**Background**

A rental firm hires out bagging lines to feed and seed mills for a season at a time. The bags are stacked by hand at the end of the line. The firm wants a column palletizing robot for bags that it can deliver, bolt down, run hard and fetch back. The maker builds machinery in small series. It cuts, folds, welds, machines and paints in house, and buys castings, forgings, gears, mouldings, profiles, rubber, electronics and drives.

**Goals**

- Carry 160 kg, gripper included, at a radius of 2,350 mm.
- Handle filled bags of up to 50 kg, about 740 mm long, 450 to 580 mm wide and 100 to 220 mm thick.
- Stack 300 bags an hour.
- Build loads up to 1,900 mm above the floor, on pallets 150 mm high.
- Serve places over at least 270° round itself.
- If power or air fails, neither the arm nor the bag may fall.

**Constraints**

- 120 robots a year.
- Bags arrive on a roller table 900 mm high. Its 60 mm rollers lie 95 mm apart, with gaps that are open for 900 mm across and at least 150 mm deep.
- Tool face to ISO 9409-1-125-6-M10, for the firm's other grippers.
- 380 V three-phase, with 7,450 W of motors in all; air at 0.6 to 0.8 MPa.
- Under 4,200 mm high, within a 1,200 mm circle on a concrete floor, and under 2,000 kg.
- The arm comes off for transport and goes back on without cables being threaded. Site plugs can't be swapped by mistake.
- Indoors at 0 to 40 °C, in feed dust but outside explosion zones, two shifts a day with greasing from outside.
- Fenced operation to ISO 10218.

The designer's answer:

**Only one axis should lift**

The hard case is 160 kg at 2,350 mm. That load alone tips the base with 160 × 9.81 × 2.35 = 3.7 kN·m. With the arm's own weight I estimate 6.5 kN·m. In height, the bag has to go from a pallet at 150 mm to above a finished load at 1,900 mm.

A horizontal beam that slides through the column would be simple to control. To reach 2,350 mm, though, it would stick out behind by nearly as much when drawn in, over the next pallet. An arm that folds in a vertical plane needs large motors at two joints just to hold the load. I choose two links that swing level, 1,250 and 1,100 mm long, on a carriage that climbs the column. Turn, elbow and wrist are all upright, so the bag stays level and only the lift works against gravity.

The carriage and inner arm weigh about 195 kg and the forearm 90 kg. With 160 kg on the tool face, 445 kg goes up and down. Unbalanced, that is 4.4 kN, or 2.5 kW at 575 mm/s, a third of all the motor power I may use. So a 240 kg counterweight runs inside the column on two leaf chains. It leaves 205 kg, or 2.0 kN. The 2 kW lift motor, through 22 and 50 teeth and a 40 × 40 ball screw, gives 3.1 kN rated. The mass limit has room for this weight.

The motor could also hoist the arm through the chains, but then a broken chain drops it. With the screw, 2.0 kN × 40 mm / 2π makes 13 N·m on the spindle. A 32 N·m spring-applied brake sits on the screw itself, not on the motor, so the arm stays up even with the belt off. A switch counts holes in the screw's pulley. If its count and the motor's encoder disagree, the brake drops.

Two size 45 rails guide the carriage, with blocks 300 mm apart. At full reach the moment about the rails is about 5.9 kN·m, which puts 10 kN on each block; they are rated at 77 kN. The column is a folded 8 mm channel, closed by an 8 mm web. With a second moment of about 1.4 × 10⁸ mm⁴, 6 kN·m over 2.3 m of height tilts the carriage by about 0.0005 rad, or 1 mm at the wrist. Stress is only a few MPa, so stiffness sets these walls.

**Turning round a bundle of cables**

Thirteen lines must rise from the base into a column that turns 330°. A reducer on the axis would fill the place where they twist least. I use a slewing ring with inner teeth, and put the pinion beside a 76 mm cable sleeve on the axis. The 3 kW motor drives through 35:1 and 84/20, 147:1 in all, for 1,920 N·m rated and 4,000 peak. The inertia at full reach is about 1,340 kg·m², so rated torque reaches 80°/s in about a second. The pinion's key bears 160 MPa at the peak.

The motor lies inside the drum and draws out through a hatch. The eight floor anchors are inside too, on a 790 mm circle, so the foot is only 936 mm across. At the turn's zero, ports in deck and turntable lie over them for drill and wrench. At 6.5 kN·m each anchor pulls at most 4 × 6,500 / (8 × 0.79) = 4.1 kN.

At the elbow, payload and forearm make 2.2 kN·m of tilting moment. The cycloidal reducer's own bearings take 3.4 kN·m, so there is no separate joint bearing. Its 1.5 kW motor gives 690 N·m through 121:1. Against 240 kg·m² that reaches 99°/s in 0.6 s. The wrist has a 750 W motor and 81:1, for 155 N·m against about 12 kg·m². This motor sits in the forearm 220 mm behind the wrist and drives by belt, under a hood 38 mm high.

Both arms are closed boxes with 6 mm sides and 8 mm plates above and below. With the elbow bent square, the forearm twists the inner arm with those 2.2 kN·m, and an open section would give way to that.

**Picking a sack off rollers**

Suction leaks on a dusty woven sack, and side clamps squeeze a loose one out of shape. I slide tines under it. Each claw has eight 16 mm tines at the rollers' 95 mm pitch, with 9.5 mm free on either side. Two presses hold the bag from above, at 120 N each.

Half a 50 kg bag and one press make 365 N per claw. Even with all of it at the tips, 200 mm out, that is 73 N·m. A 63 mm cylinder at 0.6 MPa gives 1,870 N on a 100 mm lever, or 169 N·m at the ends of its swing. If a single tine catches on a roller, that whole torque bends it at about 420 MPa, or 560 at 0.8 MPa of air, and it will probably stay bent. This stays open: thicker tines would take up the gap, so they need a stronger steel or the claws a regulator. A screw with left and right threads sets the width, 79 mm a side.

When current or air fails, check valves in the valve terminal lock the claws where they are and hold the presses down on the bag. Each has a bleed button for service. The presses' valves press at rest and need current only to rise, so presses that are up come down at a stop, with their usual force at most. The supply is vented.

**Making 120 a year**

Cast links would need a pattern for each shape. At this volume I weld them from laser-cut plate, tube and bar, which needs no patterns. Welding pulls the frames, so the seats for rails, slewing ring and reducers carry stock and are milled afterwards. Covers are sheet, left flat, folded or rolled. The gripper's frame is slotted aluminium profile, and its tines and shafts are stainless. Motors, reducers, rails, screws and cylinders are bought. Whether the shop can make 120 isn't shown; its welding and milling hours have to be summed.

**Cables, assembly and service**

Four lines go to the top of the column and two to the lift's limit switches. Seven climb a duct and cross to the arm in a hanging cable chain. They part at a connector and an air union on the column and again on the arm, so the arm comes off with its screws and nothing is threaded. The two inlets on the drum differ in size, 24B and 16B.

The base is built first, with its gearmotor, then ring, turntable and column. The counterweight is lowered over its guide rods, and ball screw and carriage go in, before the head plate closes the top. Lift drive, arm, forearm and gripper follow. Rail blocks and ball nut are greased from the front, the ring through the hatches and the mesh through a port.

**Against the brief**

- 160 kg at 2,350 mm: met, 1,250 + 1,100. Gripper and bag together are about 122 kg.
- Bags: met. The presses work from 82 to 257 mm above the tines, and the claws leave 486 to 644 mm between their legs.
- 300 an hour: to be tested. A 1.1 m lift and a 120° turn, out and back with nothing overlapped, take 6.8 s of travel, which leaves 5.2 s for ramps and claws, or 3.8 s at 55°/s.
- Stack height: met. The bag's underside goes from 147 to 2,146 mm, against 150 and 1,900. The tips dip as they open, so a bag drops about 95 mm, and more beside bags already laid.
- 270°: met, 330°.
- Failure of power or air: the brake has 2.5 times the torque it needs. Nothing senses the air's pressure, so the check valves lock the gripping air in by themselves, whichever fails. With vented presses, a power cut in full swing would leave the bag on the tines alone. It would then need a coefficient of 1.4² × 2.35 / 9.81 = 0.47, and could slide out; with the presses held down it needs 0.24, plus the brakes' share, still to be worked out. How long the locked claws and presses hold is to be tested, and so is a power cut in full swing with the smoothest bags. A tube that tears between the terminal and a cylinder isn't covered: that cylinder loses its air, and the bag can fall. The check valves must move onto the cylinders before this need is met.
- Roller table and tool face: met. The tines dip 95 of 150 mm and sweep at most 881 of 900; six M10 lie on 125 mm.
- Supply: met, 7,450 W at 380 V, and air from 0.6 MPa.
- Height and floor: met, 3,708 of 4,200 mm high and just under 1,000 of 1,200 mm across the base with its inlets.
- Mass: met, under 2,000 kg. I rate it at 1,570 kg; summed by groups it may reach 1,710, so the first one gets weighed.
- Arm removal and plugs: met. Ten screws, the chain's bracket, a connector and an air union free the arm; 24B and 16B don't mate.
- Dust, 0 to 40 °C and two shifts: seals, bellows and wipers are in place; life is to be tested.
- ISO 10218: to be assessed with cabinet and fence.

Three more weak spots remain. Only friction holds the bag lengthwise. At full reach and 80°/s it needs a coefficient of 0.24, at 55°/s only 0.11, so smooth or stiff bags are swung at 55°/s at most. Braking at rated torque adds 3.4 m/s² and can make these 0.29 and 0.21, so such bags need gentler ramps too. The wrist has no brake and may coast after a stop, and its stop pins bend in an overrun at full speed. So that it strikes no one who comes in, its drive shorts the motor's windings at every stop, and the run-out has to be measured before release. If it is too long, the motor needs a brake; the pins must be made to take 59 J. Near the ends of the elbow's range the gripper can reach the column, and only the controller's work space prevents it; the elbow's stops must move in, or that limit be safety-rated.

design.py (build123d, millimetres) builds the pieces and their assembly, and ends with product, the parts list, where each made piece names the folder of its shop programs. Its other words: bodies: what moves as one, the first standing still; joins: how the copies of a body hold; joints: a tree, each at 0 in the pose drawn; loops: pins that close a linkage; couples: gears, screws, belts and cables; cables: drawn only; order: each copy with the way it comes from, and how far; show: about six seconds of the product at work; stands: false if it is held, hung or bolted down; mounted: what a wall, door or bench holds; slings: cloth or cord fast to two bodies; yearly: how many are made in a year; spec: the ratings, loads, sizes and flows of such a product; turn: leaves its place by turning; drives: what moves each axis; tools: tool points with their payload. Part 1 of 6:

FILE: design.py
"""Four-axis column palletizer for bags: turn, lift, elbow and wrist; 160 kg at a radius of 2350."""
import math
from collections import namedtuple
from functools import cache

from build123d import *


# ---------------------------------------------------------------- patterns and places

def sin(angle):
    return math.sin(math.radians(angle))


def cos(angle):
    return math.cos(math.radians(angle))


def tan(angle):
    return math.tan(math.radians(angle))


def polar(radius, angle, centre=(0, 0)):
    return centre[0] + radius * cos(angle), centre[1] + radius * sin(angle)


def bolt_circle(count, d, start=0, centre=(0, 0)):
    return [polar(d / 2, start + k * 360 / count, centre) for k in range(count)]


def grid(xs, ys, centre=(0, 0)):
    return [(centre[0] + x, centre[1] + y) for x in xs for y in ys]


def both(size):
    return -size, size


def row(count, pitch, middle=0):
    return [middle + (k - (count - 1) / 2) * pitch for k in range(count)]


# Places on a face; each has its z pointing out of that face.
def above(points, z):
    return [Location((x, y, z)) for x, y in points]


def below(points, z):
    return [Location((x, y, z), (180, 0, 0)) for x, y in points]


def front(points, y):
    return [Location((x, y, z), (90, 0, 0)) for x, z in points]


def back(points, y):
    return [Location((x, y, z), (-90, 0, 0)) for x, z in points]


def right(points, x):
    return [Location((x, y, z), (0, 90, 0)) for y, z in points]


def left(points, x):
    return [Location((x, y, z), (0, -90, 0)) for y, z in points]


def radial(angles, heights, radius):
    return [Rot(0, 0, a) * Location((radius, 0, z), (0, 90, 0)) for a in angles for z in heights]


def within(frames, places):
    return [frame * place for frame in (frames if isinstance(frames, list) else [frames]) for place in places]


def raised(places, height):
    return [place * Pos(0, 0, height) for place in places]


# ---------------------------------------------------------------- standard sizes

PITCH = {3: 0.5, 4: 0.7, 5: 0.8, 6: 1, 8: 1.25, 10: 1.5, 12: 1.75, 16: 2}
TAP_DRILL = {3: 2.5, 4: 3.3, 5: 4.2, 6: 5, 8: 6.8, 10: 8.5, 12: 10.2, 16: 14}
CLEAR = {3: 3.4, 4: 4.5, 5: 5.5, 6: 6.6, 8: 9, 10: 11, 12: 13.5, 16: 17.5}
SINK = {6: (11, 7), 8: (15, 9), 10: (18, 11), 12: (20, 13), 16: (26, 17)}  # counterbores for ISO 4762
CAP_HEAD = {3: (5.5, 2.5), 4: (7, 3), 5: (8.5, 4), 6: (10, 5), 8: (13, 6), 10: (16, 8), 12: (18, 10), 16: (24, 14)}  # head, key
BUTTON_HEAD = {4: (7.6, 2.2, 2.5), 5: (9.5, 2.75, 3), 6: (10.5, 3.3, 4)}  # head, height, key
WASHER = {6: (6.4, 12, 1.6), 8: (8.4, 16, 1.6), 10: (10.5, 20, 2), 16: (17, 30, 3)}
SLOT_WASHER = (10.5, 25, 4)  # DIN 7349 M10; it bridges the slot in a claw bearing's foot
COUNTERSINK = 2.24  # times the thread, for ISO 10642
COPPER_RING = {6: (6.2, 10, 1), 10: (10.2, 13.5, 1)}  # DIN 7603
NUT_H = 14.8  # ISO 4032 M16
KEY = {14: (5, 5, 3), 17: (5, 5, 3), 19: (6, 6, 3.5), 22: (6, 6, 3.5), 25: (8, 7, 4), 55: (16, 10, 6)}  # DIN 6885: width, height, seat
KEY_ROOM = 0.3  # above a key's top
DOWEL_D = 10
DRILL_POINT, HSS_POINT = 140, 118
LEAD_IN = 1  # chamfer on bores, spigots and shaft ends
RIM_BREAK = 0.4  # chamfer on the cut edges that a hand meets; on rolled, folded and sawn pieces and along the arms' seams it is ground by hand
LIGHT_BREAK = 0.25  # on pieces that are broken by hand all round
SEAT = 1  # depth of the seats that are milled into plate
WELD_STOCK = 2  # on the seats that are milled once their frame or arm is welded
WELD_GAP = 0.2  # round a piece that is welded into a cut-out
PILOT_PLAY = 0.3  # round the pilots of motors that drive belts
SQUEEZE = 0.2  # a side, on rubber plugs, grommets and sleeves
WAY_D, GROMMET_WALL = 44, 2.5  # cable ways
PLATE_T, WALL_T, WEB_T, COVER_T = 20, 8, 6, 2  # walls and plate
COVER_BEND, WALL_BEND = 2, 12  # inside radii

# Bought units, to their catalogue sizes
Servo = namedtuple("Servo", "side pilot pilot_h pcd screw flange body brake encoder shaft reach key_l key_at")
SERVO_180 = Servo(180, 114.3, 3.2, 200, 12, 18, 170, 50, 35, 35, 105, 0, 0)
SERVO_130 = Servo(130, 110, 5, 145, 8, 12, 128, 47, 35, 22, 57, 32, 36)
LIFT_SERVO = SERVO_130._replace(brake=0)  # the lift's brake sits on the ball screw
SHAFT_SHOULDER, SHAFT_COLLAR = 9, 28  # of the 130 motors
SERVO_80 = Servo(80, 70, 3, 90, 6, 8, 100, 0, 26, 19, 40, 25, 24)
SERVO_60 = Servo(60, 50, 3, 70, 5, 7, 76, 0, 24, 14, 30, 16, 19)
Reducer = namedtuple("Reducer", "ratio body flange flange_low flange_top low top pcd screw out height centre out_pcd out_count out_screw pilot")
ELBOW_RV = Reducer(121, 186, 221, 28, 50, 10, 73, 204, 10, 160, 80, 32, 128, 12, 12, 70)
WRIST_RV = Reducer(81, 133, 159, 21, 39, 4, 75, 145, 6, 120, 60, 25.1, 100, 6, 10, 50)
RV_SCREWS, RV_PILOT_H = 16, 4
Rail = namedtuple("Rail", "w h length count pitch screw hole head sink top block_w block_l steel_l gap along across deep")
LIFT_RAIL = Rail(45, 38, 2730, 26, 105, 12, 14, 20, 17, 70, 86, 139, 97, 9.5, 60, 60, 17)
CLAW_RAIL = Rail(20, 17.5, 160, 3, 60, 5, 6, 9.5, 8.5, 30, 44, 77.5, 50.5, 4.6, 36, 32, 6)
Pillow = namedtuple("Pillow", "h length w bolts hole slot foot top body bore seat ring short rim grub grub_l grub_at")
UCP208 = Pillow(49.2, 184, 54, 137, 17, 21, 18, 98, 35, 40, 80, 49.2, 19, 51.8, 8, 6, 8)
UCP205 = Pillow(36.5, 140, 38, 105, 13, 18, 15, 71, 23, 25, 52, 34.1, 14.3, 33.7, 6, 5, 5)
Bearing = namedtuple("Bearing", "bore d w rim")
B206, B6003, RING_EDGE = Bearing(30, 62, 16, 41), Bearing(17, 35, 10, 22.8), 0.5
Brake = namedtuple("Brake", "d length pcd flange lining armature hub hub_l")
BRAKE = Brake(148, 63.9, 132, 9, 10, 8, 42, 25)
Pulley = namedtuple("Pulley", "pitch teeth belt bore hub hub_l")  # HTD 5M and 8M
SCREW_PULLEY, LIFT_PULLEY = Pulley(8, 50, 30, 25, 0, 0), Pulley(8, 22, 30, 22, 40, 14)
WRIST_PULLEY, WIDTH_PULLEY, DRIVE_PULLEY = Pulley(5, 24, 15, 19, 32, 8), Pulley(5, 24, 15, 17, 30, 8), Pulley(5, 24, 15, 14, 28, 8)
BELT_LAND, BELT_BACK = {5: 0.57, 8: 0.69}, {5: 1.17, 8: 1.55}  # from the pitch line, by pitch
PULLEY_FLANGE, SET_SCREW = 1.5, 5
SWITCH_D, SWITCH_L, SWITCH_NUT_H = 18, 58, 4  # M18 x 1 proximity switches
Buffer = namedtuple("Buffer", "d h stud")  # urethane, on an M10 stud
LIFT_BUFFER, TURN_BUFFER = Buffer(50, 50, 18), Buffer(45, 56, 12)
Housing = namedtuple("Housing", "flange body cut screws")  # lengths of heavy-duty connectors
SIZE_16B, SIZE_24B = Housing(115, 93, 82, 103), Housing(143, 120, 108, 130)
SOCKET_W, SOCKET_H, SOCKET_FLANGE, SOCKET_FLOOR, SOCKET_TAIL, SOCKET_CUT_W = 43, 29, 4, 18, 14, 35
PLUG_HOOD_H, PLUG_HOOD_ENTRY, PLUG_HOOD_REACH = 72, 70, 90  # its gland's axis above the wall, and its end from the middle
NIPPLE_THREAD, GREASE_WAY = 5.5, 4  # DIN 71412 M6
UNION_D, UNION_PITCH, UNION_THREAD, UNION_ENDS = 20, 1, 16, (-24, 18)  # bulkhead push-in union for 10 mm tube


def socket_holes(housing):
    return grid(both(housing.screws / 2), both(16))


def pulley_length(pulley):
    return pulley.hub_l + pulley.belt + 2 + 2 * PULLEY_FLANGE


def belt_line(pulley):
    return pulley.hub_l + PULLEY_FLANGE + 1 + pulley.belt / 2


def pitch_radius(pulley):
    return pulley.teeth * pulley.pitch / (2 * math.pi)


def belt_centres(length, large, small):
    r1, r2, centres = pitch_radius(large), pitch_radius(small), length / 3
    for _ in range(20):
        lean = math.asin((r1 - r2) / centres)
        centres = (length - r1 * (math.pi + 2 * lean) - r2 * (math.pi - 2 * lean)) / (2 * math.cos(lean))
    return centres


# ---------------------------------------------------------------- axes

ARM_L, FORE_L = 1250, 1100
ELBOW_BEND = 56  # from straight
TURN_RANGE, ELBOW_RANGE, WRIST_RANGE = 165, 140, 165  # each way
LIFT_STROKE, LIFT_UP = 2000, 475

# ---------------------------------------------------------------- base

FLOOR_D, FLOOR_BORE, FLOOR_T = 936, 720, 15
FLOOR_PCD, FLOOR_HOLE_D = 790, 20  # for M16 floor anchors
FLOOR_HOLES = bolt_circle(8, FLOOR_PCD, 22.5)
PORT_D = 36  # at the turn's zero a port lies over each anchor, and lets drill and socket wrench down
EARTH_AT, EARTH_LUG_T = (-150, 130), 1  # under the deck, on a masked spot
DRUM_D, DRUM_H, DRUM_SEAM = 920, 386, 120
DRUM_IN = DRUM_D / 2 - WALL_T
MID_Z = 210  # height of the turn motor, the hatch and the sockets
HATCH_ANGLES, HATCH_HALF, HATCH_H, HATCH_LAP, HATCH_RIM = (34, 146), 17, 240, 2, 20
HATCH_SCREW_ANGLES, HATCH_SCREW_ROWS = both(HATCH_HALF + HATCH_LAP), row(3, 100)
FRAME_W, FRAME_H, FRAME_RIM, FRAME_WINDOW, PANEL_T = 170, 200, 20, (140, 160), 4  # socket frame at the back
FRAME_HALF = math.degrees(math.asin((FRAME_W / 2 + WELD_GAP) / DRUM_IN))
FRAME_HOLES = grid(both((FRAME_W - FRAME_RIM) / 2), both((FRAME_H - FRAME_RIM) / 2))
SOCKET_ROWS, SOCKET_SIZES = (50, -5), (SIZE_24B, SIZE_16B)  # power and signals; neither plug fits the other's socket
COUPLING_AT, COUPLING_D, COUPLING_L = (0, -55), 16, 14
DUMP_BODY = (40, 40, 60)  # the valve that vents the gripper's air
RIB_COUNT, RIB_TOP, RIB_FOOT, SNIPE = 6, 117, 60, 12
DECK_D, DECK_Z = 912, FLOOR_T + DRUM_H
DECK_TOP = DECK_Z + PLATE_T
RING_D, RING_RACE, RING_H, RING_STEP, RING_Z = 732, 630, 56, 9, DECK_TOP - SEAT  # slewing ring
RING_PLAY, DECK_SEAT_BORE = 0.2, RING_RACE - 2
RING_OUTER_HOLES, RING_INNER_HOLES = bolt_circle(24, 696, 7.5), bolt_circle(24, 564, 7.5)
KEY_PORT_D, KEY_PORTS = 22, RING_OUTER_HOLES[6::12]  # through foot and turntable; the turn brings one over each outer screw
RACE_NIPPLES = [polar(330, angle) for angle in (30, 150)]  # under the deck, behind the hatches
GEAR_PORT_AT = polar(220, 60)  # in the column's foot; turned over the pinion, it lets grease and a lamp in
MODULE, RING_TEETH, RING_TIP, PINION_TEETH, BACKLASH = 6, 84, 247, 20, 0.3
PINION_ANGLE, PINION_L, PINION_HUB, PINION_HUB_L, PINION_BORE, PINION_Z, PINION_KEY_L = 290, 76, 85, 30, 55, 395, 70
# The pinion slides on by hand, and its end screw clamps it to the shaft's shoulder; the key's flank bears 160 MPa at the peak torque
PINION_PLAY = 0.03  # H7/h7
PINION_AT = polar(MODULE * (RING_TEETH - PINION_TEETH) / 2, PINION_ANGLE)
END_WASHER_D, END_WASHER_T = 72, 10
ADAPTER_D, ADAPTER_SPIGOT, ADAPTER_BORE, ADAPTER_H, ADAPTER_Z = 264, 145, 130, 30, DECK_Z - PLATE_T
ADAPTER_HOLES, GEARBOX_HOLES = bolt_circle(4, 232, 40), bolt_circle(4, 184)
GEARBOX = Location((*PINION_AT, ADAPTER_Z), (0, 0, -125))  # its motor draws out through the right hatch
GEARBOX_D, GEARBOX_PILOT, GEARBOX_PILOT_H, GEARBOX_THREAD = 205, 160, 13, 26
GEARBOX_RATIO, GEARBOX_NECK, GEARBOX_DROP = 35, 130, ADAPTER_Z - MID_Z
SLEEVE_D, SLEEVE_BORE, SLEEVE_FLANGE, SLEEVE_FLANGE_T, SLEEVE_DOWN, SLEEVE_UP = 90, 76, 130, 8, 30, 45
SLEEVE_HOLES = bolt_circle(4, 112, 45)
# Stop and lug are let through deck and turntable and welded. Their faces lean, so that they meet a buffer squarely at 166 degrees
STOP_R, STOP_W, STOP_H, STOP_LEAN, STOP_THREAD = 395, 50, 70, 7, 14.5
TABLE_D, TABLE_BORE, TABLE_Z = 844, 480, RING_Z + RING_H - SEAT
TABLE_TOP = TABLE_Z + PLATE_T
SKIRT_T, SKIRT_H, SKIRT_HALF = 3, 70, 89.9
SKIRT_SCREW_ANGLES, SKIRT_SCREW_Z = row(4, 54), SKIRT_H - PLATE_T / 2

# ---------------------------------------------------------------- column

FOOT_D, FOOT_TOP = 740, TABLE_TOP + PLATE_T
FOOT_HOLES, FOOT_DOWELS = bolt_circle(12, 690, 15), bolt_circle(2, 690)
FOOT_SEAT_BORE = TABLE_BORE - 4  # within it the foot keeps its stock, and dips into the turntable's bore
HEAD_ROOM_D = 28  # round the heads of the slewing ring's screws
FOOT_WAY, FOOT_WAY_AT = (130, 104), (10, -28)  # cable way
COLUMN_X, COLUMN_FRONT, COLUMN_BACK, LEG_Y, COLUMN_H = 295, -220, 140, -125, 2835
COLUMN_TOP = FOOT_TOP + COLUMN_H
OPENING_X, COVER_BACK, COVER_SCREW_Y, COVER_SCREW_ROWS = 255, -88, -108, row(8, 390)
RAIL_X, RAIL_Y, RAIL_FOOT, PAD_W, PAD_L, PAD_T, PAD_SHOULDER = 205, -115, 610, 60, 1360, 20, 5  # two pads under each rail, which lies against their shoulders
RAIL_Z = RAIL_FOOT + LIFT_RAIL.length / 2
WEB_Y, WEB_W = RAIL_Y + PAD_T, 2 * (COLUMN_X - WALL_T)
DUCT_W, DUCT_D, DUCT_T, DUCT_FOOT, DUCT_L = 80, 50, 3, 680, 2100
DUCT_Y = WEB_Y + WALL_T + DUCT_D / 2
EXIT_Z, AIR_EXIT_Z = 3240, 3120  # the arm's cables leave the left wall by a connector, and its air by a union
SERVICE_WAY, SERVICE_LAP, SERVICE_ZS = (300, 260), 20, (890, 2930)  # in the back wall, for the limit switches and the chains' ends
SERVICE_HOLES = grid(both((SERVICE_WAY[0] + SERVICE_LAP) / 2), row(3, SERVICE_WAY[1] / 2))
HEAD_X, HEAD_FRONT, HEAD_BACK, HEAD_Z = 315, -225, 160, COLUMN_TOP + PLATE_T
HEAD_TOP = HEAD_Z + PLATE_T
HEAD_HOLES = [*grid(both(298), (-10, 143)), *grid(both(100), [143]), *grid(both(250), [-65])]
HEAD_WAY_AT = (225, 30)
EYE_BOLTS, EYE_BOLT_L = [(-296, -165), (296, 100)], 27  # DIN 580; they lift the column without its arm, under a spreader bar
FACE_Y = -209  # plane of the apron, the carriage and the bellows' tabs
APRON_W, APRON_H, WINDOW, WINDOW_Z, WINDOW_COVER = 504, 95, (280, 46), 38, (320, 68)
WINDOW_HOLES = grid(both(151), both(24))
BELLOWS_X, BELLOWS_FOLDS, FABRIC_T, TAB_H = 275, (-213, -189), 1, 20
LOWER_PLEATS, UPPER_PLEATS = [(12, 280), (28, 1400)], [(40, 190), (10, 450)]  # how many, over what height; they close to 80 and 100
STRIP_H, STRIP_T, STRIP_HOLES = 18, 3, row(5, 110)

# ---------------------------------------------------------------- lift

CARRIAGE_W, CARRIAGE_H, CARRIAGE_T, CARRIAGE_Z = 500, 440, 25, 2510
BLOCK_Y, BLOCK_ROWS = RAIL_Y - LIFT_RAIL.top, both(150)
BLOCK_HOLES = [hole for block in grid(both(RAIL_X), BLOCK_ROWS) for hole in grid(both(LIFT_RAIL.across / 2), both(LIFT_RAIL.along / 2), block)]
BLOCK_PORT = 59  # a block takes grease through the top of an end cap
BLOCK_NIPPLES = grid(both(RAIL_X), both(BLOCK_ROWS[1] - BLOCK_PORT))
BEAM_W, BEAM_D, BEAM_H, BEAM_DROP, BEAM_SCREWS = 310, 85, 60, 80, (-142, -20, 20, 142)  # nut beam
BEAM_Z = CARRIAGE_Z - BEAM_DROP - BEAM_H / 2
BLOCK_SEAT_X, BEAM_SEAT_H, NUT_PLAY = RAIL_X - LIFT_RAIL.block_w / 2 - 2, BEAM_H + 2, 0.5
SCREW_AT, SCREW_D, SCREW_LEAD, SCREW_NECK = (84, -141), 40, 40, 28  # ball screw 40 x 40
NUT_D, NUT_L, NUT_FLANGE, NUT_FLANGE_T, NUT_FLATS, NUT_HOLES = 73, 88, 114, 17, 84, [polar(46.5, a) for a in (30, 150, 210, 330)]
NUT_PORT, NUT_NIPPLE_UP, GUN_WAY = 50, 50, 20  # grease goes through arm flange, carriage and beam to the nut's flange
NUT_NIPPLE = (SCREW_AT[0] + NUT_PORT, BEAM_Z + NUT_NIPPLE_UP - CARRIAGE_Z)
FOOT_BLOCK, FOOT_BLOCK_HOLES, FOOT_BLOCK_SEAT, FOOT_BLOCK_WAY = (130, 80, 40), grid(both(48), [0]), 24, 50
SCREW_FOOT = FOOT_TOP + FOOT_BLOCK[2] - 4
CARTRIDGE_D, CARTRIDGE_L, CARTRIDGE_FLANGE, CARTRIDGE_FLANGE_T, CARTRIDGE_LIP, CARTRIDGE_WAY = 80, 32, 125, 10, 8, 55
CARTRIDGE_HOLES = bolt_circle(4, 102, 45)
SCREW_SHOULDER = HEAD_TOP - CARTRIDGE_L + CARTRIDGE_LIP
LOCK_NUT_Z, LOCK_NUT_H = SCREW_SHOULDER + 2 * B206.w, 9  # it stands proud of the cartridge, for spanner and key
SCREW_THREAD_L = LOCK_NUT_H + 2
# The cap stands clear of the cartridge, so that its screws, tightened crosswise to 6 Nm, clamp the outer rings of the back-to-back pair
CAP_GAP, CAP_T, CAP_LIP = 1, 13, 3
CAP_Z = HEAD_TOP + CARTRIDGE_FLANGE_T + CAP_GAP
BRAKE_Z, BRAKE_HOLES, BRAKE_KEY_L = CAP_Z + CAP_T, bolt_circle(3, BRAKE.pcd, 30), 22
BRAKE_HUB_Z = BRAKE_Z + BRAKE.flange
LIFT_BELT, LIFT_MOTOR_Y = 576, -121
LIFT_CENTRES = belt_centres(LIFT_BELT, SCREW_PULLEY, LIFT_PULLEY)
LIFT_BELT_ANGLE = math.degrees(math.asin((LIFT_MOTOR_Y - SCREW_AT[1]) / LIFT_CENTRES))
LIFT_MOTOR_AT = polar(LIFT_CENTRES, LIFT_BELT_ANGLE, SCREW_AT)
STAND_L, STAND_T, STAND_SCREW_X, STAND_TRAVEL, RISER_H, RISER_Y = 140, 15, 50, 6, 140, 78  # the motor's plate slides each way in slots
STAND_W, STAND_HOLES = 2 * RISER_Y + PLATE_T, grid(both(STAND_SCREW_X), both(RISER_Y))
JACK_X, JACK_T, JACK_ROWS = STAND_L / 2 + 10, 10, (40, 100)  # a screw in the stand's end draws the belt tight
LIFT_MOTOR_Z = HEAD_TOP + RISER_H + STAND_T
LIFT_PULLEY_Z = LIFT_MOTOR_Z - SHAFT_SHOULDER - pulley_length(LIFT_PULLEY)
SCREW_END = LIFT_PULLEY_Z + pulley_length(SCREW_PULLEY) - 1
SCREW_KEY_Z, BRAKE_KEY_Z = SCREW_END - 18, BRAKE_HUB_Z + BRAKE.hub_l / 2
HUB_SPACER_D, HUB_SPACER_L = 32, LIFT_PULLEY_Z - BRAKE_HUB_Z - BRAKE.hub_l
PULLEY_WASHER_D, PULLEY_WASHER_T, SHAFT_THREAD = 36, 4, 19  # each lift pulley is clamped on its shaft by an M6 screw
MONITOR_R, MONITOR_HOLE_D, MONITOR_GAP = 40, 22, 3  # a switch counts the holes of the screw's pulley
GUARD_L, GUARD_TAB, GUARD_H, GUARD_Z, GUARD_SCREW_X, GUARD_SCREW_ROWS = 138, 48, 53, LIFT_PULLEY_Z - 3, 36, (10, 32)
MONITOR_AT = (SCREW_AT[0], SCREW_AT[1] + MONITOR_R)
WHEEL_X, WHEEL_Y, WHEEL_PITCH, WHEEL_D, WHEEL_W, WHEEL_BORE = -90, -50, 190, 210, 80, 45
CHAIN_D, TRACKS, TRACK_W = 14, both(25), 22  # two LH0844 leaf chains
CHAIN_XS, CHAIN_FRONT, CHAIN_BACK = [WHEEL_X + x for x in TRACKS], WHEEL_Y - WHEEL_PITCH / 2, WHEEL_Y + WHEEL_PITCH / 2
PILLOW_SPAN, PILLOW_PAD_W, PILLOW_PAD_H, AXLE_L, AXLE_COLLAR = 140, 50, 40, 202, 52
AXLE_PRESS = 0.08  # the wheel is shrunk on at 250 C
PILLOW_XS, WHEEL_Z = row(2, PILLOW_SPAN, WHEEL_X), HEAD_TOP + PILLOW_PAD_H + UCP208.h
WEIGHT_L, WEIGHT_W, WEIGHT_Z, SLAB_T, SLAB_COUNT, WEIGHT_END_T = 370, 140, 1055, 50, 12, 25  # counterweight
WEIGHT_TOP = WEIGHT_Z + 2 * WEIGHT_END_T + SLAB_COUNT * SLAB_T
GUIDE_D, GUIDE_XS, GUIDE_FOOT, BUSH_D = 25, both(150), TABLE_TOP + 5, 28
GUIDES = grid(GUIDE_XS, [0], (WHEEL_X, CHAIN_BACK))
TIE_L, ANCHOR_L, ROD_TAIL, CLEVIS_GRIP, CLEVIS_H = 730, 140, 20, 24, 60
BUFFER_AT, BUFFER_GAP, BUFFER_SEAT_W = (-8, SCREW_AT[1]), 16, 70
GUSSET_W, GUSSET_H, GUSSET_XS = 60, 100, both(25)  # behind the buffers' seats
LOW_SEAT_Z = BEAM_Z - (LIFT_STROKE - LIFT_UP) - BUFFER_GAP - LIFT_BUFFER.h
HIGH_SEAT_Z = BEAM_Z + BEAM_H + LIFT_UP + BUFFER_GAP + LIFT_BUFFER.h
LIMITS = grid([140], (LOW_SEAT_Z + LIFT_BUFFER.h + BUFFER_GAP / 2, HIGH_SEAT_Z - LIFT_BUFFER.h - BUFFER_GAP / 2))  # the nut beam trips them between stroke and buffer

# The cable chain hangs at the column's left.
LINK_PITCH, LINK_H, LINK_W, LINK_T, LOOP_R, LOOP_Z, FIXED_LINKS, MOVING_LINKS = 62, 44, 90, 1.5, 100, 1470, 25, 18
CARRIER_Y, CARRIER_EAR, CARRIER_TAB = -17, 56, 36
CARRIER_X = -COLUMN_X - PLATE_T - LINK_H / 2
CARRIER_FIXED_Z, CARRIER_MOVING_Z = LOOP_Z + FIXED_LINKS * LINK_PITCH, LOOP_Z + MOVING_LINKS * LINK_PITCH
CARRIER_W = 2 * CARRIER_EAR + 24
BRACKET_H, BRACKET_T, BRACKET_RUN, BRACKET_FOOT, BRACKET_HOLES = 60, 10, -262, -365, grid((-320, -350), both(16))

# ---------------------------------------------------------------- inner arm

FLANGE_W, FLANGE_H, FLANGE_WINDOW = 320, 400, (160, 240)
FLANGE_HOLES, FLANGE_DOWELS = grid(both(138), (-175, -125, 0, 125, 175)), grid(both(138), [62])
ARM_Y, ARM_Z, ARM_W, ARM_ROOT_H, ARM_SLOPE = FACE_Y - PLATE_T, 2360, 230, 334, 10
HAUNCH_L, HAUNCH_ANGLE = 110, 20
NOSE_D, NOSE_H, NOSE_S = 273, 180, ARM_L + ARM_Y
ARM_IN = ARM_W / 2 - WEB_T
ARM_END = NOSE_S - math.sqrt((NOSE_D / 2) ** 2 - ARM_IN ** 2) - 0.1
ARM_RIB_S, ARM_RIB_WAY = 470, 130
ARM_RIB_H = ARM_ROOT_H - (ARM_RIB_S + WEB_T) * tan(ARM_SLOPE) - WALL_T / cos(ARM_SLOPE) - WALL_T - 0.3
ARM_INLET, ARM_OUTLET, ARM_POST = (215, 245), (745, -35), (790, 25)
ARM_AIR_INLET = (170, 180)
HAND_WAY, HAND_LAP, HAND_WAYS = (160, 110), 15, [(330, 140), (640, 110)]  # in the left side, at both turns of the lines
HAND_HOLES = grid(row(3, 86), both(62))
ELBOW_Z = ARM_Z - 8  # the reducer's output face
NOSE_BORE, NOSE_SEAT_H, LID_D, LID_T, LID_SPIGOT_H, LID_HOLES = 220, 34, 256, 20, 10, bolt_circle(8, 238, 22.5)
NOSE_STEP, NOSE_MOUTH = ELBOW_Z + ELBOW_RV.flange_top - ARM_Z, ELBOW_RV.flange + 5  # the reducer's shoulder
NOSE_CHAMBER, NOSE_BORE_H, LID_PLAY = NOSE_BORE - 2 * WELD_STOCK, LID_SPIGOT_H + 2, 0.5
NOSE_CLAMPS, NOSE_CLAMP_SINK = bolt_circle(4, 240), 8  # the arm is bolted to the mill through these; they also drain the lid's recess
SEAL_BORE, SEAL_D, SEAL_W, O_RING_BORE, O_RING_CORD, O_RING_GROOVE, O_RING_SLOT = 40, 62, 7, 215, 3, 215.2, 4
CASE_RING_CORD, CASE_GROOVE, CASE_SLOT, CASE_GROOVE_AT = 2, 189.2, 2.7, 12  # O-ring round the reducer's case
GREASE_HOLES, GREASE_SEAT = grid(both(88), [0]), (15, 4)  # DIN 908 M10 x 1 plugs, to fill and to vent
GEAR_HUB_L, GEAR_L, GEAR_D, GEAR_FLOOR = 61, 126, 30, 20  # the reducer's input gear

# ---------------------------------------------------------------- forearm; its heights count from its underside

FORE_Z, FORE_H, FORE_W, FORE_END = 2200, 150, 220, 1200
FORE_IN, FORE_WALL_H = FORE_W / 2 - WEB_T, FORE_H - 2 * WALL_T
FORE_START = math.sqrt((NOSE_D / 2) ** 2 - FORE_IN ** 2) + 0.1
BOSS_D, BOSS_FLANGE, BOSS_FLANGE_T, BOSS_BORE = 170, 220, 14, 40
BOSS_Z = FORE_H - WALL_T - BOSS_FLANGE_T
BOSS_H = ELBOW_Z - FORE_Z - BOSS_Z
BELLY_WAY, BELLY_D, BELLY_HOLES = 180, 220, bolt_circle(6, 200)
ELBOW_BUFFER_X, ELBOW_BUFFER_D, ELBOW_BUFFER_BORE, ELBOW_BUFFER_H, STOP_PIN_D = 265, 90, 39, 40, 40
STOP_PIN_L = FORE_H - WALL_T + ELBOW_BUFFER_H
STOP_BAR, STOP_BAR_S = (40, 20), NOSE_S - math.sqrt(ELBOW_BUFFER_X ** 2 - (ARM_W + ELBOW_BUFFER_D) ** 2 / 4)  # in the inner arm, where the buffer strikes
FORE_POSTS = 445, 1045
POST_D, POST_T, POST_H, POST_BEND, POST_ARM, EYE_D, EYE_L = 20, 3, 373, 50, 100, 54, 30
EYE_Z = POST_H + (POST_D + EYE_D) / 2
WRIST_D, WRIST_H, WRIST_DROP, WRIST_SEAT_H, WRIST_WAY = 200, 98, 100, 22, 120
WRIST_STEP, WRIST_MOUTH = WRIST_RV.flange_top - WRIST_DROP, WRIST_RV.flange + 5
# A sleeved pin under the housing meets a pin in the tool flange's rim at 170 degrees; both are soft, and bend in an overrun at full speed
WRIST_PIN_D, WRIST_PIN_L, WRIST_PIN_R, WRIST_BUFFER_D, WRIST_BUFFER_H = 12, 40, 91, 20, 20
PLUG_D, PLUG_PITCH, PLUG_L, PLUG_Z = 25, 1.5, 10, -25
WRIST_BELT = 560
WRIST_MOTOR_X = FORE_L - belt_centres(WRIST_BELT, WRIST_PULLEY, WRIST_PULLEY)
WRIST_PLATE, WRIST_PLATE_HOLES, SPACER_H, SPACER_THREAD = (132, 110), grid(both(48), both(47)), 35, (7, 12)
WRIST_TRAVEL = (-9, 3)  # of a screw in its slot: to hook the belt on, and to tension it
JACK_BLOCK, JACK_BLOCK_X, JACK_SCREW_L = (12, 30, 47), WRIST_MOTOR_X + WRIST_PLATE[0] / 2 + 16, 30  # between the belt's strands
WRIST_MOTOR_Z, WRIST_PULLEY_Z = 2 * WALL_T + SPACER_H, 12
HOOD_L, HOOD_W, HOOD_H, HOOD_FOOT, HOOD_X = 220, 140, 38, 22, WRIST_MOTOR_X + 18
HOOD_HOLES, HOOD_WAY = grid(both(80), both(HOOD_W / 2 + 13)), (HOOD_L - 14, HOOD_W - 14)
TIP_LID_X, TIP_LID_D, TIP_WAY, TIP_HOLES = 1125, 120, 86, bolt_circle(4, 104, 45)
# The tool flange is ISO 9409-1-125-6-M10.
TOOL_D, TOOL_T, TOOL_BORE, TOOL_PILOT, TOOL_PILOT_H, TOOL_HOLES, TOOL_DOWEL = 160, 20, 30, 80, 6, bolt_circle(6, 125), polar(62.5, 90)

# ---------------------------------------------------------------- gripper: x along the bag, heights from the tool flange

GRIP_PLATE, GRIP_T, GRIP_PILOT_H, GRIP_WAY = (600, 210), 15, 5, 60
PROFILE_W, PROFILE_H, LONG_L, LONG_Y, CROSS_L, CROSS_X = 30, 60, 880, 90, 780, 330
SLOT_W, SLOT_LIP, SLOT_ROOM, SLOT_DEEP, CROSSING_D = 8.2, 2.2, 16.5, 9, 8.1  # 30 series, slot 8
LONG_Z = -GRIP_T - PROFILE_H
CROSS_Z = LONG_Z - PROFILE_H
GRIP_HOLES, CROSSINGS = grid((-270, -130, 130, 270), both(LONG_Y)), grid(both(CROSS_X), both(LONG_Y))
CLAW_Y, CLAW_RAIL_Y, WIDTH_RANGE, CLAW_OPEN = 275, 290, (-24, 55), 50
RAIL_STOP = (18, 30, 26)  # at both ends of each rail
SLIDE_L, SLIDE_W, SLIDE_TOP = 820, 150, CROSS_Z - CLAW_RAIL.top
SLIDE_Z = SLIDE_TOP - GRIP_T
SLIDE_HOLES = [hole for x in both(CROSS_X) for hole in grid(both(CLAW_RAIL.across / 2), both(CLAW_RAIL.along / 2), (x, CLAW_Y))]
CLAW_PILLOW_X, CLAW_D, CLAW_L, CLAW_Z = 380, 35, 810, SLIDE_Z - UCP205.h
TINE_D, TINE_XS, TINE_DROP, TINE_REACH, TINE_BEND, TINE_CHAMFER = 16, row(8, 95), 200, 200, 32, 2
TINE_TOP = -12  # a tine stands in a shallow seat under the shaft, and is welded all round
LEVER_L, LEVER_T, LEVER_HUB, LEVER_TIP, LEVER_PLAY = 100, 10, 58, 28, 0.2
LEVER_NECK, LEVER_BUSH_D = 25, 14  # the neck swings in the rod's clevis, on an ISO 3547 bush
RAM_X, RAM_L, RAM_BARREL, RAM_BORE, RAM_D, RAM_ROD = 110, 345, (20, 180), 63, 69, 20  # 63 x 90 cylinder
RAM_EYE, RAM_EYE_W = 30, 19.8
FORK_W, FORK_SLOT, FORK_THROAT, FORK_BODY, FORK_REACH, FORK_NUT = 24, 12, 24, (-30, 14), 48, (19, 7)  # rod clevis ISO 8140 M12 x 1.25 and its nut
# Each end of the cylinder is pinned through a fork. The pin's nut seats on its shoulder and leaves the fork free
PIN_D, PIN_PLAY, LUG_PIN_L = 12, 1, 40
LEVER_PIN_L = FORK_W + PIN_PLAY
RAM_TIP_Y, RAM_Z = CLAW_Y + LEVER_L * sin(CLAW_OPEN / 2), CLAW_Z + LEVER_L * cos(CLAW_OPEN / 2)
RAM_PIVOT_Y = RAM_TIP_Y - RAM_L
LUG_L, LUG_H, LUG_Y, LUG_HOLES = 50, 54, RAM_PIVOT_Y - 10, grid([0], both(14))
LUG_W, LUG_SLOT, LUG_FLOOR, TONGUE_W = LUG_PIN_L - PIN_PLAY, 21, 22, 56
LEAD_Z, LEAD_D, LEAD_PITCH, LEAD_L, LEAD_PLAIN, LEAD_NUT_Y, LEAD_NUT = -125, 16, 4, 640, 150, 230, (60, 40, 60)
LEAD_NUT_HOLES, SUPPORT_W, SUPPORT_HOLES, SUPPORT_DROP, SUPPORT_WAY = grid(both(21), [0]), 70, grid(both(27), [0]), 75, 28
WIDTH_BELT = 480
WIDTH_MOTOR_X, WIDTH_MOTOR_Y = belt_centres(WIDTH_BELT, WIDTH_PULLEY, DRIVE_PULLEY), -LONG_Y - PROFILE_W / 2
WIDTH_PULLEY_Y, MOUNT_W, MOUNT_HOLES = WIDTH_MOTOR_Y - 10, 76, grid(both(24), [LONG_Z + PROFILE_W / 2 - LEAD_Z])
SHIELD_HALF, SHIELD_WAY, SHIELD_HOLES = 32, 24, grid(row(2, 60, WIDTH_MOTOR_X / 2), [0])  # the guard over the belt
PRESS_BODY, PRESS_FOOT, PRESS_RODS, PRESS_ROD, PRESS_ROD_L, PRESS_STROKE = (48, 112, 213), -129, both(39), 16, 235, 175
PRESS_X, PRESS_HOLES = CROSS_X - (PROFILE_W + PRESS_BODY[0]) / 2, grid(both(20), row(2, PROFILE_W, CROSS_Z + PROFILE_H / 2))  # screwed to the cross beams
PRESS_PAD, PRESS_PAD_R, PRESS_PAD_T, PRESS_END_T, PRESS_PAD_HOLES = (70, 280), 25, 5, 12, grid(both(13), both(18))
FACING_T, FACING_SLOT, FACING_SLOTS = 4, (80, 6), grid(row(4, 14), both(76))  # slotted rubber, whose ribs bite into the sack
VALVE_X, VALVE_BODY, VALVE_HOLES, VALVE_WAY = -170, (90, 90, 65), grid(both(38), [0]), (52, 74)
VALVE_PORTS = grid(both(13), row(4, 18))
SENSOR_AT, GRIP_WAY_AT, GRIP_WAY_D = (-205, 62), (212, -57), 20
BOX_X, BOX, BOX_WALL, BOX_LID_T, BOX_HOLES, BOX_POSTS = 160, (110, 80, 40), 3, 4, grid(both(20), [0]), grid(both(48), both(33))
BOARD, BOARD_T, BOARD_Z, BOARD_HOLES = (84, 60), 1.6, 12, grid(both(37), both(25))
GLAND_X, GLAND_Z = 20, 26
BAG, BAG_EDGE = (740, 480, 200), 70
BAG_Z = CLAW_Z - TINE_DROP + TINE_D / 2
PRESS_END_Z = BAG_Z + BAG[2] + FACING_T + PRESS_PAD_T
PRESS_UP = PRESS_FOOT - 1.5 - PRESS_END_T - PRESS_END_Z  # the pads go from 257 down to 82 above the tines


# ---------------------------------------------------------------- features

UP, DOWN = (Align.CENTER, Align.CENTER, Align.MIN), (Align.CENTER, Align.CENTER, Align.MAX)


def pierce(points, d):
    """Round holes in the sketch."""
    with Locations(*points):
        Circle(d / 2, mode=Mode.SUBTRACT)


def window(at, size, radius):
    with Locations(at):
        RectangleRounded(*size, radius, mode=Mode.SUBTRACT)


def slots(points, d, travel):
    """Slots along x in the sketch; travel is the way of a screw to either side."""
    with Locations(*[(x + sum(travel) / 2, y) for x, y in points]):
        SlotCenterToCenter(travel[1] - travel[0], d, mode=Mode.SUBTRACT)


def socket_way(at, housing):
    """The cut-out and the M4 threads of a bulkhead housing."""
    window(at, (housing.cut, SOCKET_CUT_W), 2)
    pierce([(at[0] + x, at[1] + y) for x, y in socket_holes(housing)], 4)


def outline(*corners, mode=Mode.ADD):
    """A polygon in the sketch; a corner's third number is its radius."""
    face = Face(Wire.make_polygon([c[:2] for c in corners]))
    for x, y, radius in (c for c in corners if len(c) == 3):
        face = face.fillet_2d(radius, face.vertices().sort_by_distance((x, y, 0))[:1])
    add(face, mode=mode)


def folded(points, t, radius):
    """The section of a folded sheet. The points run along one face, with the metal to their left."""
    ways = [(Vector(b) - Vector(a)).normalized() for a, b in zip(points, points[1:])]
    near, far = [], []
    for point, a, b in zip(points, [ways[0], *ways], [*ways, ways[-1]]):
        turn, other = a.cross(b).Z, Vector(point) + Vector(0, 0, 1).cross(a + b) * (t / (1 + a.dot(b)))
        near.append((*point, *([radius + t * (turn > 0)] if abs(turn) > 1e-6 else [])))
        far.append((other.X, other.Y, *([radius + t * (turn < 0)] if abs(turn) > 1e-6 else [])))
    outline(*near, *far[::-1])


def turned(profile, mode=Mode.ADD):
    """Revolves (radius, z) points about Z."""
    with BuildSketch(Plane.XZ) as section:
        outline(*profile)
    revolve(section.sketch, Axis.Z, mode=mode)


def sector(r0, r1, z0, z1, middle, half, mode=Mode.ADD):
    with BuildSketch(Plane((0, 0, 0), polar(1, middle - half), polar(1, middle - half - 90))) as section:
        outline((r0, z0), (r1, z0), (r1, z1), (r0, z1))
    revolve(section.sketch, Axis.Z, 2 * half, mode=mode)


def disc(d, z0, z1, at=(0, 0), mode=Mode.ADD):
    with Locations((*at, z0)):
        Cylinder(d / 2, z1 - z0, align=UP, mode=mode)


def block(xs, ys, zs, mode=Mode.ADD):
    with Locations((min(xs), min(ys), min(zs))):
        Box(*(max(v) - min(v) for v in (xs, ys, zs)), align=Align.MIN, mode=mode)


def studs(places, d, height):
    with Locations(*places):
        Cylinder(d / 2, height, align=UP)


def holes(places, d, depth):
    with Locations(*places):
        Cylinder(d / 2, depth, align=DOWN, mode=Mode.SUBTRACT)


def drilled(places, d, depth, point=DRILL_POINT):
    """Blind holes that end in the drill's point."""
    holes(places, d, depth)
    with Locations(*raised(places, -depth)):
        Cone(0, d / 2, d / 2 / tan(point / 2), align=DOWN, mode=Mode.SUBTRACT)


def tapped(places, m, depth):
    """Blind threads, drilled two pitches deeper than they are tapped."""
    holes(places, m, depth)
    drilled(places, TAP_DRILL[m], depth + 2 * PITCH[m])


def reamed(places, d, depth):
    """Blind holes for pins, drilled a little deeper than they are reamed."""
    holes(places, d, depth)
    drilled(places, d - 0.2, depth + 0.5)


def countersunk(places, m):
    with Locations(*places):
        CounterSinkHole(CLEAR[m] / 2, COUNTERSINK * m / 2, counter_sink_angle=90)


def counterbored(places, m, depth):
    holes(places, CLEAR[m], depth)
    holes(places, *SINK[m])


def break_rim(face, windows=False):
    """Chamfers a face's outline, and its windows if asked; round holes are left."""
    wires = [face.outer_wire(), *[wire for wire in face.inner_wires() if windows and len(wire.edges()) > 1]]
    chamfer([edge for wire in wires for edge in wire.edges()], RIM_BREAK)


def break_mouths(places, d):
    with Locations(*places):
        Cone(d / 2, d / 2 + RIM_BREAK, RIM_BREAK, align=DOWN, mode=Mode.SUBTRACT)


def hex_socket(places, key, depth):
    for place in places:
        with BuildSketch(Plane(place)) as hexagon:
            RegularPolygon(key / 2, 6, major_radius=False)
        extrude(hexagon.sketch, -depth, mode=Mode.SUBTRACT)


def key_place(shaft, z):
    return Location(Plane((shaft / 2 - KEY[shaft][2], 0, z), (0, 0, 1), (1, 0, 0)))


def key_seat(shaft, length, z):
    with BuildSketch(Plane(key_place(shaft, z))) as seat:
        SlotOverall(length, KEY[shaft][0])
    extrude(seat.sketch, KEY[shaft][1], mode=Mode.SUBTRACT)


def key_top(shaft):
    return shaft / 2 + KEY[shaft][1] - KEY[shaft][2]


def keyway(shaft, z0, z1):
    block((0, key_top(shaft) + KEY_ROOM), both(KEY[shaft][0] / 2), (z0, z1), Mode.SUBTRACT)


def gear_outline(teeth, root, tip, thickness, start=0):
    """Involute teeth of 20 degrees; thickness is measured on the pitch circle."""
    pitch = teeth * MODULE / 2
    base = pitch * cos(20)

    def half(r):
        lean = math.acos(base / max(r, base))
        return math.degrees(thickness / (2 * pitch) + tan(20) - math.radians(20) - math.tan(lean) + lean)

    def hobbed(lean):
        """Radius and half angle of the root's fillet, which the hob's rounded tip rolls out."""
        nose = 0.2 * MODULE
        deep = pitch - root - nose
        corner = (math.pi * MODULE - thickness) / 2 - deep * tan(20) - nose / cos(20)
        x, y = deep * tan(lean) + nose * sin(lean), pitch - deep - nose * cos(lean)
        return math.hypot(x, y), 180 / teeth - math.degrees(math.atan2(x, y) - (deep * tan(lean) - corner) / pitch)

    low = max(root, base)
    flank = [(r, half(r)) for r in (low + (tip - low) * f for f in (0, 0.1, 0.35, 0.65, 1))]
    foot = [*[hobbed(lean) for lean in (0, 20, 40, 55, 65)], flank[0]] if root < base else flank[:1]
    step, edges = 360 / teeth, []
    for middle in (start + k * step for k in range(teeth)):
        for side in (-1, 1):
            edges += [Edge.make_spline([Vector(polar(r, middle + side * angle)) for r, angle in curve]) for curve in (flank, foot) if len(curve) > 1]
        edges.append(Edge.make_three_point_arc(polar(tip, middle - half(tip)), polar(tip, middle), polar(tip, middle + half(tip))))
        edges.append(Edge.make_three_point_arc(polar(root, middle + foot[0][1]), polar(root, middle + step / 2), polar(root, middle + step - foot[0][1])))
    return Face(Wire(edges))


# ---------------------------------------------------------------- pieces of the base

def make_floor_ring():
    with BuildPart() as ring:
        with BuildSketch():
            Circle(FLOOR_D / 2)
            pierce([(0, 0)], FLOOR_BORE)
            pierce(FLOOR_HOLES, FLOOR_HOLE_D)
        extrude(amount=FLOOR_T)
        break_rim(ring.faces().sort_by(Axis.Z)[-1])
    return ring.part


def make_drum():
    middle = MID_Z - FLOOR_T
    with BuildPart() as drum:
        disc(DRUM_D, 0, DRUM_H)
        disc(2 * DRUM_IN, 0, DRUM_H, mode=Mode.SUBTRACT)
        break_rim(drum.faces().sort_by(Axis.Z)[-1])
        sector(DRUM_IN - 1, DRUM_D, *row(2, FRAME_H + 2 * WELD_GAP, middle), 90, FRAME_HALF, Mode.SUBTRACT)
        for angle in HATCH_ANGLES:
            sector(DRUM_IN - 1, DRUM_D, middle - HATCH_H / 2, middle + HATCH_H / 2, angle, HATCH_HALF, Mode.SUBTRACT)
            holes(radial([angle + a for a in HATCH_SCREW_ANGLES], [middle + z for z in HATCH_SCREW_ROWS], DRUM_D / 2), 6, 2 * WALL_T)
    return drum.part


@cache
def make_hatch():
    with BuildPart() as hatch:
        sector(DRUM_D / 2, DRUM_D / 2 + COVER_T, *both(HATCH_H / 2 + HATCH_RIM), 0, HATCH_HALF + 2 * HATCH_LAP)
        break_rim(hatch.faces().sort_by(SortBy.AREA)[-1])
        holes(radial(HATCH_SCREW_ANGLES, HATCH_SCREW_ROWS, DRUM_D / 2 + COVER_T), CLEAR[6], 2 * COVER_T)
    return hatch.part


@cache
def make_base_rib():
    with BuildPart() as rib:
        with BuildSketch():
            outline((0, SNIPE), (0, DRUM_H - SNIPE), (-SNIPE, DRUM_H), (-RIB_TOP, DRUM_H), (-RIB_TOP, DRUM_H - 20), (-RIB_FOOT, 20), (-RIB_FOOT, 0), (-SNIPE, 0))
        extrude(amount=WALL_T)
    return rib.part


def make_socket_frame():
    with BuildPart() as frame:
        with BuildSketch():
            Rectangle(FRAME_W, FRAME_H)
            window((0, 0), FRAME_WINDOW, 10)
            pierce(FRAME_HOLES, 6)
        extrude(amount=PLATE_T)
    return frame.part


def make_socket_panel():
    with BuildPart() as panel:
        with BuildSketch():
            RectangleRounded(FRAME_W, FRAME_H, 4)
            pierce(FRAME_HOLES, CLEAR[6])
            pierce([COUPLING_AT], COUPLING_D)
            for y, housing in zip(SOCKET_ROWS, SOCKET_SIZES):
                socket_way((0, y), housing)
        extrude(amount=PANEL_T)
    return panel.part


def stop_half(r):
    return r * tan(STOP_LEAN) - TURN_BUFFER.h / 2 / cos(STOP_LEAN)


def stop_corners(side, gap=0, beyond=0):
    """The section of the stop (side 1) or the lug (side -1); gap and beyond make its cut-out."""
    near, far = STOP_R - STOP_W / 2 - gap, STOP_R + STOP_W / 2 + gap + beyond
    return [(side * way * (stop_half(r) + gap), side * r) for way, r in ((-1, near), (1, near), (1, far), (-1, far))]


def make_deck():
    with BuildPart() as deck:
        with BuildSketch():
            Circle(DECK_D / 2)
            pierce([(0, 0)], SLEEVE_D + 0.5)
            pierce([PINION_AT], ADAPTER_SPIGOT + 1)  # room to set the backlash
            pierce(RING_OUTER_HOLES, 16)
            pierce([tuple((GEARBOX * Pos(*at)).position)[:2] for at in ADAPTER_HOLES], 16)
            pierce([*SLEEVE_HOLES, EARTH_AT, *RACE_NIPPLES], 6)
            pierce(FLOOR_HOLES, PORT_D)
            outline(*stop_corners(1, WELD_GAP), mode=Mode.SUBTRACT)
            pierce([(0, -STOP_R)], SWITCH_D)
        extrude(amount=PLATE_T)
        break_rim(deck.faces().sort_by(Axis.Z)[-1])
        with BuildSketch(Plane.XY.offset(PLATE_T)):  # seat of the slewing ring
            Circle((RING_D + RING_PLAY) / 2)
            pierce([(0, 0)], DECK_SEAT_BORE)
        extrude(amount=-SEAT, mode=Mode.SUBTRACT)
    return deck.part


def adapter_profile():
    pilot, bore, ledge, c = GEARBOX_PILOT / 2, ADAPTER_BORE / 2, GEARBOX_PILOT_H + 1, LEAD_IN
    return [(pilot + c, 0), (ADAPTER_D / 2 - c, 0), (ADAPTER_D / 2, c), (ADAPTER_D / 2, PLATE_T), (ADAPTER_SPIGOT / 2, PLATE_T),
            (ADAPTER_SPIGOT / 2, ADAPTER_H - c), (ADAPTER_SPIGOT / 2 - c, ADAPTER_H), (bore, ADAPTER_H), (bore, ledge), (pilot, ledge), (pilot, c)]


def make_gearbox_flange():
    with BuildPart() as flange:
        turned(adapter_profile())
        holes(above(ADAPTER_HOLES, PLATE_T), CLEAR[16], PLATE_T)
        counterbored(above(GEARBOX_HOLES, PLATE_T), 12, PLATE_T)
    return flange.part


def pinion_profile(bore, rim):
    hub, c = PINION_HUB / 2, LEAD_IN
    return [(PINION_BORE / 2 + c, 0), (hub - c, 0), (hub, c), (hub, PINION_HUB_L - 2 * c), (hub + 2 * c, PINION_HUB_L), (rim, PINION_HUB_L),
            (rim, PINION_L), (bore / 2, PINION_L), (bore / 2, c + (PINION_BORE - bore) / 2)]

def make_pinion():
    pitch = PINION_TEETH * MODULE / 2
    with BuildPart() as pinion:
        extrude(gear_outline(PINION_TEETH, pitch - 1.25 * MODULE, pitch + MODULE, math.pi * MODULE / 2 - BACKLASH), PINION_L, dir=(0, 0, 1))
        turned(pinion_profile(PINION_BORE, pitch + 2 * MODULE), Mode.INTERSECT)
        keyway(PINION_BORE, 0, PINION_L)
    return pinion.part


END_SCREW_SEAT = Pos(0, 0, END_WASHER_T)


def make_end_washer():
    with BuildPart() as washer:
        disc(END_WASHER_D, 0, END_WASHER_T)
        countersunk([END_SCREW_SEAT], 12)  # flush, under the column's turning foot
    return washer.part


def sleeve_profile():
    bore, r, flare = SLEEVE_BORE / 2, SLEEVE_D / 2, 3
    return [(bore + flare, -SLEEVE_DOWN), (r - LEAD_IN, -SLEEVE_DOWN), (r, LEAD_IN - SLEEVE_DOWN), (r, 0), (SLEEVE_FLANGE / 2, 0), (SLEEVE_FLANGE / 2, SLEEVE_FLANGE_T),
            (r, SLEEVE_FLANGE_T), (r, SLEEVE_UP), (bore + flare, SLEEVE_UP), (bore, SLEEVE_UP - flare), (bore, flare - SLEEVE_DOWN)]


def make_cable_sleeve():
    with BuildPart() as sleeve:
        turned(sleeve_profile())
        holes(above(SLEEVE_HOLES, SLEEVE_FLANGE_T), CLEAR[6], SLEEVE_FLANGE_T)
    return sleeve.part


STOP_BUFFER_Z = (DECK_TOP + TABLE_Z) / 2 - DECK_Z
STOP_SEATS = [Rot(0, 0, -side * STOP_LEAN) * face([(STOP_R, STOP_BUFFER_Z)], -side * TURN_BUFFER.h / 2)[0] for side, face in ((1, right), (-1, left))]


def make_turn_stop():
    """Its origin lies on the turn's axis."""
    with BuildPart() as stop:
        with BuildSketch():
            outline(*stop_corners(1))
        extrude(amount=STOP_H)
        tapped(STOP_SEATS, 10, STOP_THREAD)
    return stop.part


def make_turn_lug():
    with BuildPart() as lug:
        with BuildSketch():
            outline(*stop_corners(1))
        extrude(amount=STOP_H)
    return lug.part


def make_turntable():
    with BuildPart() as table:
        with BuildSketch():
            Circle(TABLE_D / 2)
            pierce([(0, 0)], TABLE_BORE)
            pierce(RING_INNER_HOLES, CLEAR[16])
            pierce(FOOT_HOLES, 16)
            pierce(FOOT_DOWELS, DOWEL_D)
            pierce(FLOOR_HOLES, PORT_D)
            pierce(KEY_PORTS, KEY_PORT_D)
            outline(*stop_corners(-1, WELD_GAP, STOP_W), mode=Mode.SUBTRACT)
        extrude(amount=PLATE_T)
        break_rim(table.faces().sort_by(Axis.Z)[-1])
        disc(RING_RACE + RING_PLAY, 0, SEAT, mode=Mode.SUBTRACT)  # seat of the slewing ring
        tapped(radial([a + half for half in (0, 180) for a in SKIRT_SCREW_ANGLES], [PLATE_T / 2], TABLE_D / 2), 6, 12)
    return table.part


@cache
def make_skirt():
    with BuildPart() as skirt:
        sector(TABLE_D / 2, TABLE_D / 2 + SKIRT_T, 0, SKIRT_H, 0, SKIRT_HALF)
        chamfer(skirt.faces().filter_by(GeomType.CYLINDER).edges(), LIGHT_BREAK)
        holes(radial(SKIRT_SCREW_ANGLES, [SKIRT_SCREW_Z], TABLE_D / 2 + SKIRT_T), CLEAR[6], 2 * SKIRT_T)
    return skirt.part


# ---------------------------------------------------------------- pieces of the column

def make_column_foot():
    with BuildPart() as foot:
        with BuildSketch(Plane.XY.offset(-WELD_STOCK)):
            Circle(FOOT_D / 2)
            window(FOOT_WAY_AT, FOOT_WAY, 20)
            pierce(RING_INNER_HOLES, HEAD_ROOM_D)  # six of these screws are reached through the lower service opening
            pierce(KEY_PORTS, KEY_PORT_D)
            pierce([GEAR_PORT_AT], PORT_D)
            pierce(FOOT_HOLES, CLEAR[16])
            pierce(FOOT_DOWELS, DOWEL_D)
            pierce(GUIDES, GUIDE_D)
            pierce([(SCREW_AT[0] + x, SCREW_AT[1]) for x, _ in FOOT_BLOCK_HOLES], 12)
        extrude(amount=PLATE_T + WELD_STOCK)
        break_rim(foot.faces().sort_by(Axis.Z)[-1], windows=True)
        break_mouths(above(RING_INNER_HOLES, PLATE_T), HEAD_ROOM_D)
        turned([(FOOT_SEAT_BORE / 2, -WELD_STOCK), (FOOT_D, -WELD_STOCK), (FOOT_D, 0), (FOOT_SEAT_BORE / 2, 0)], Mode.SUBTRACT)
    return foot.part
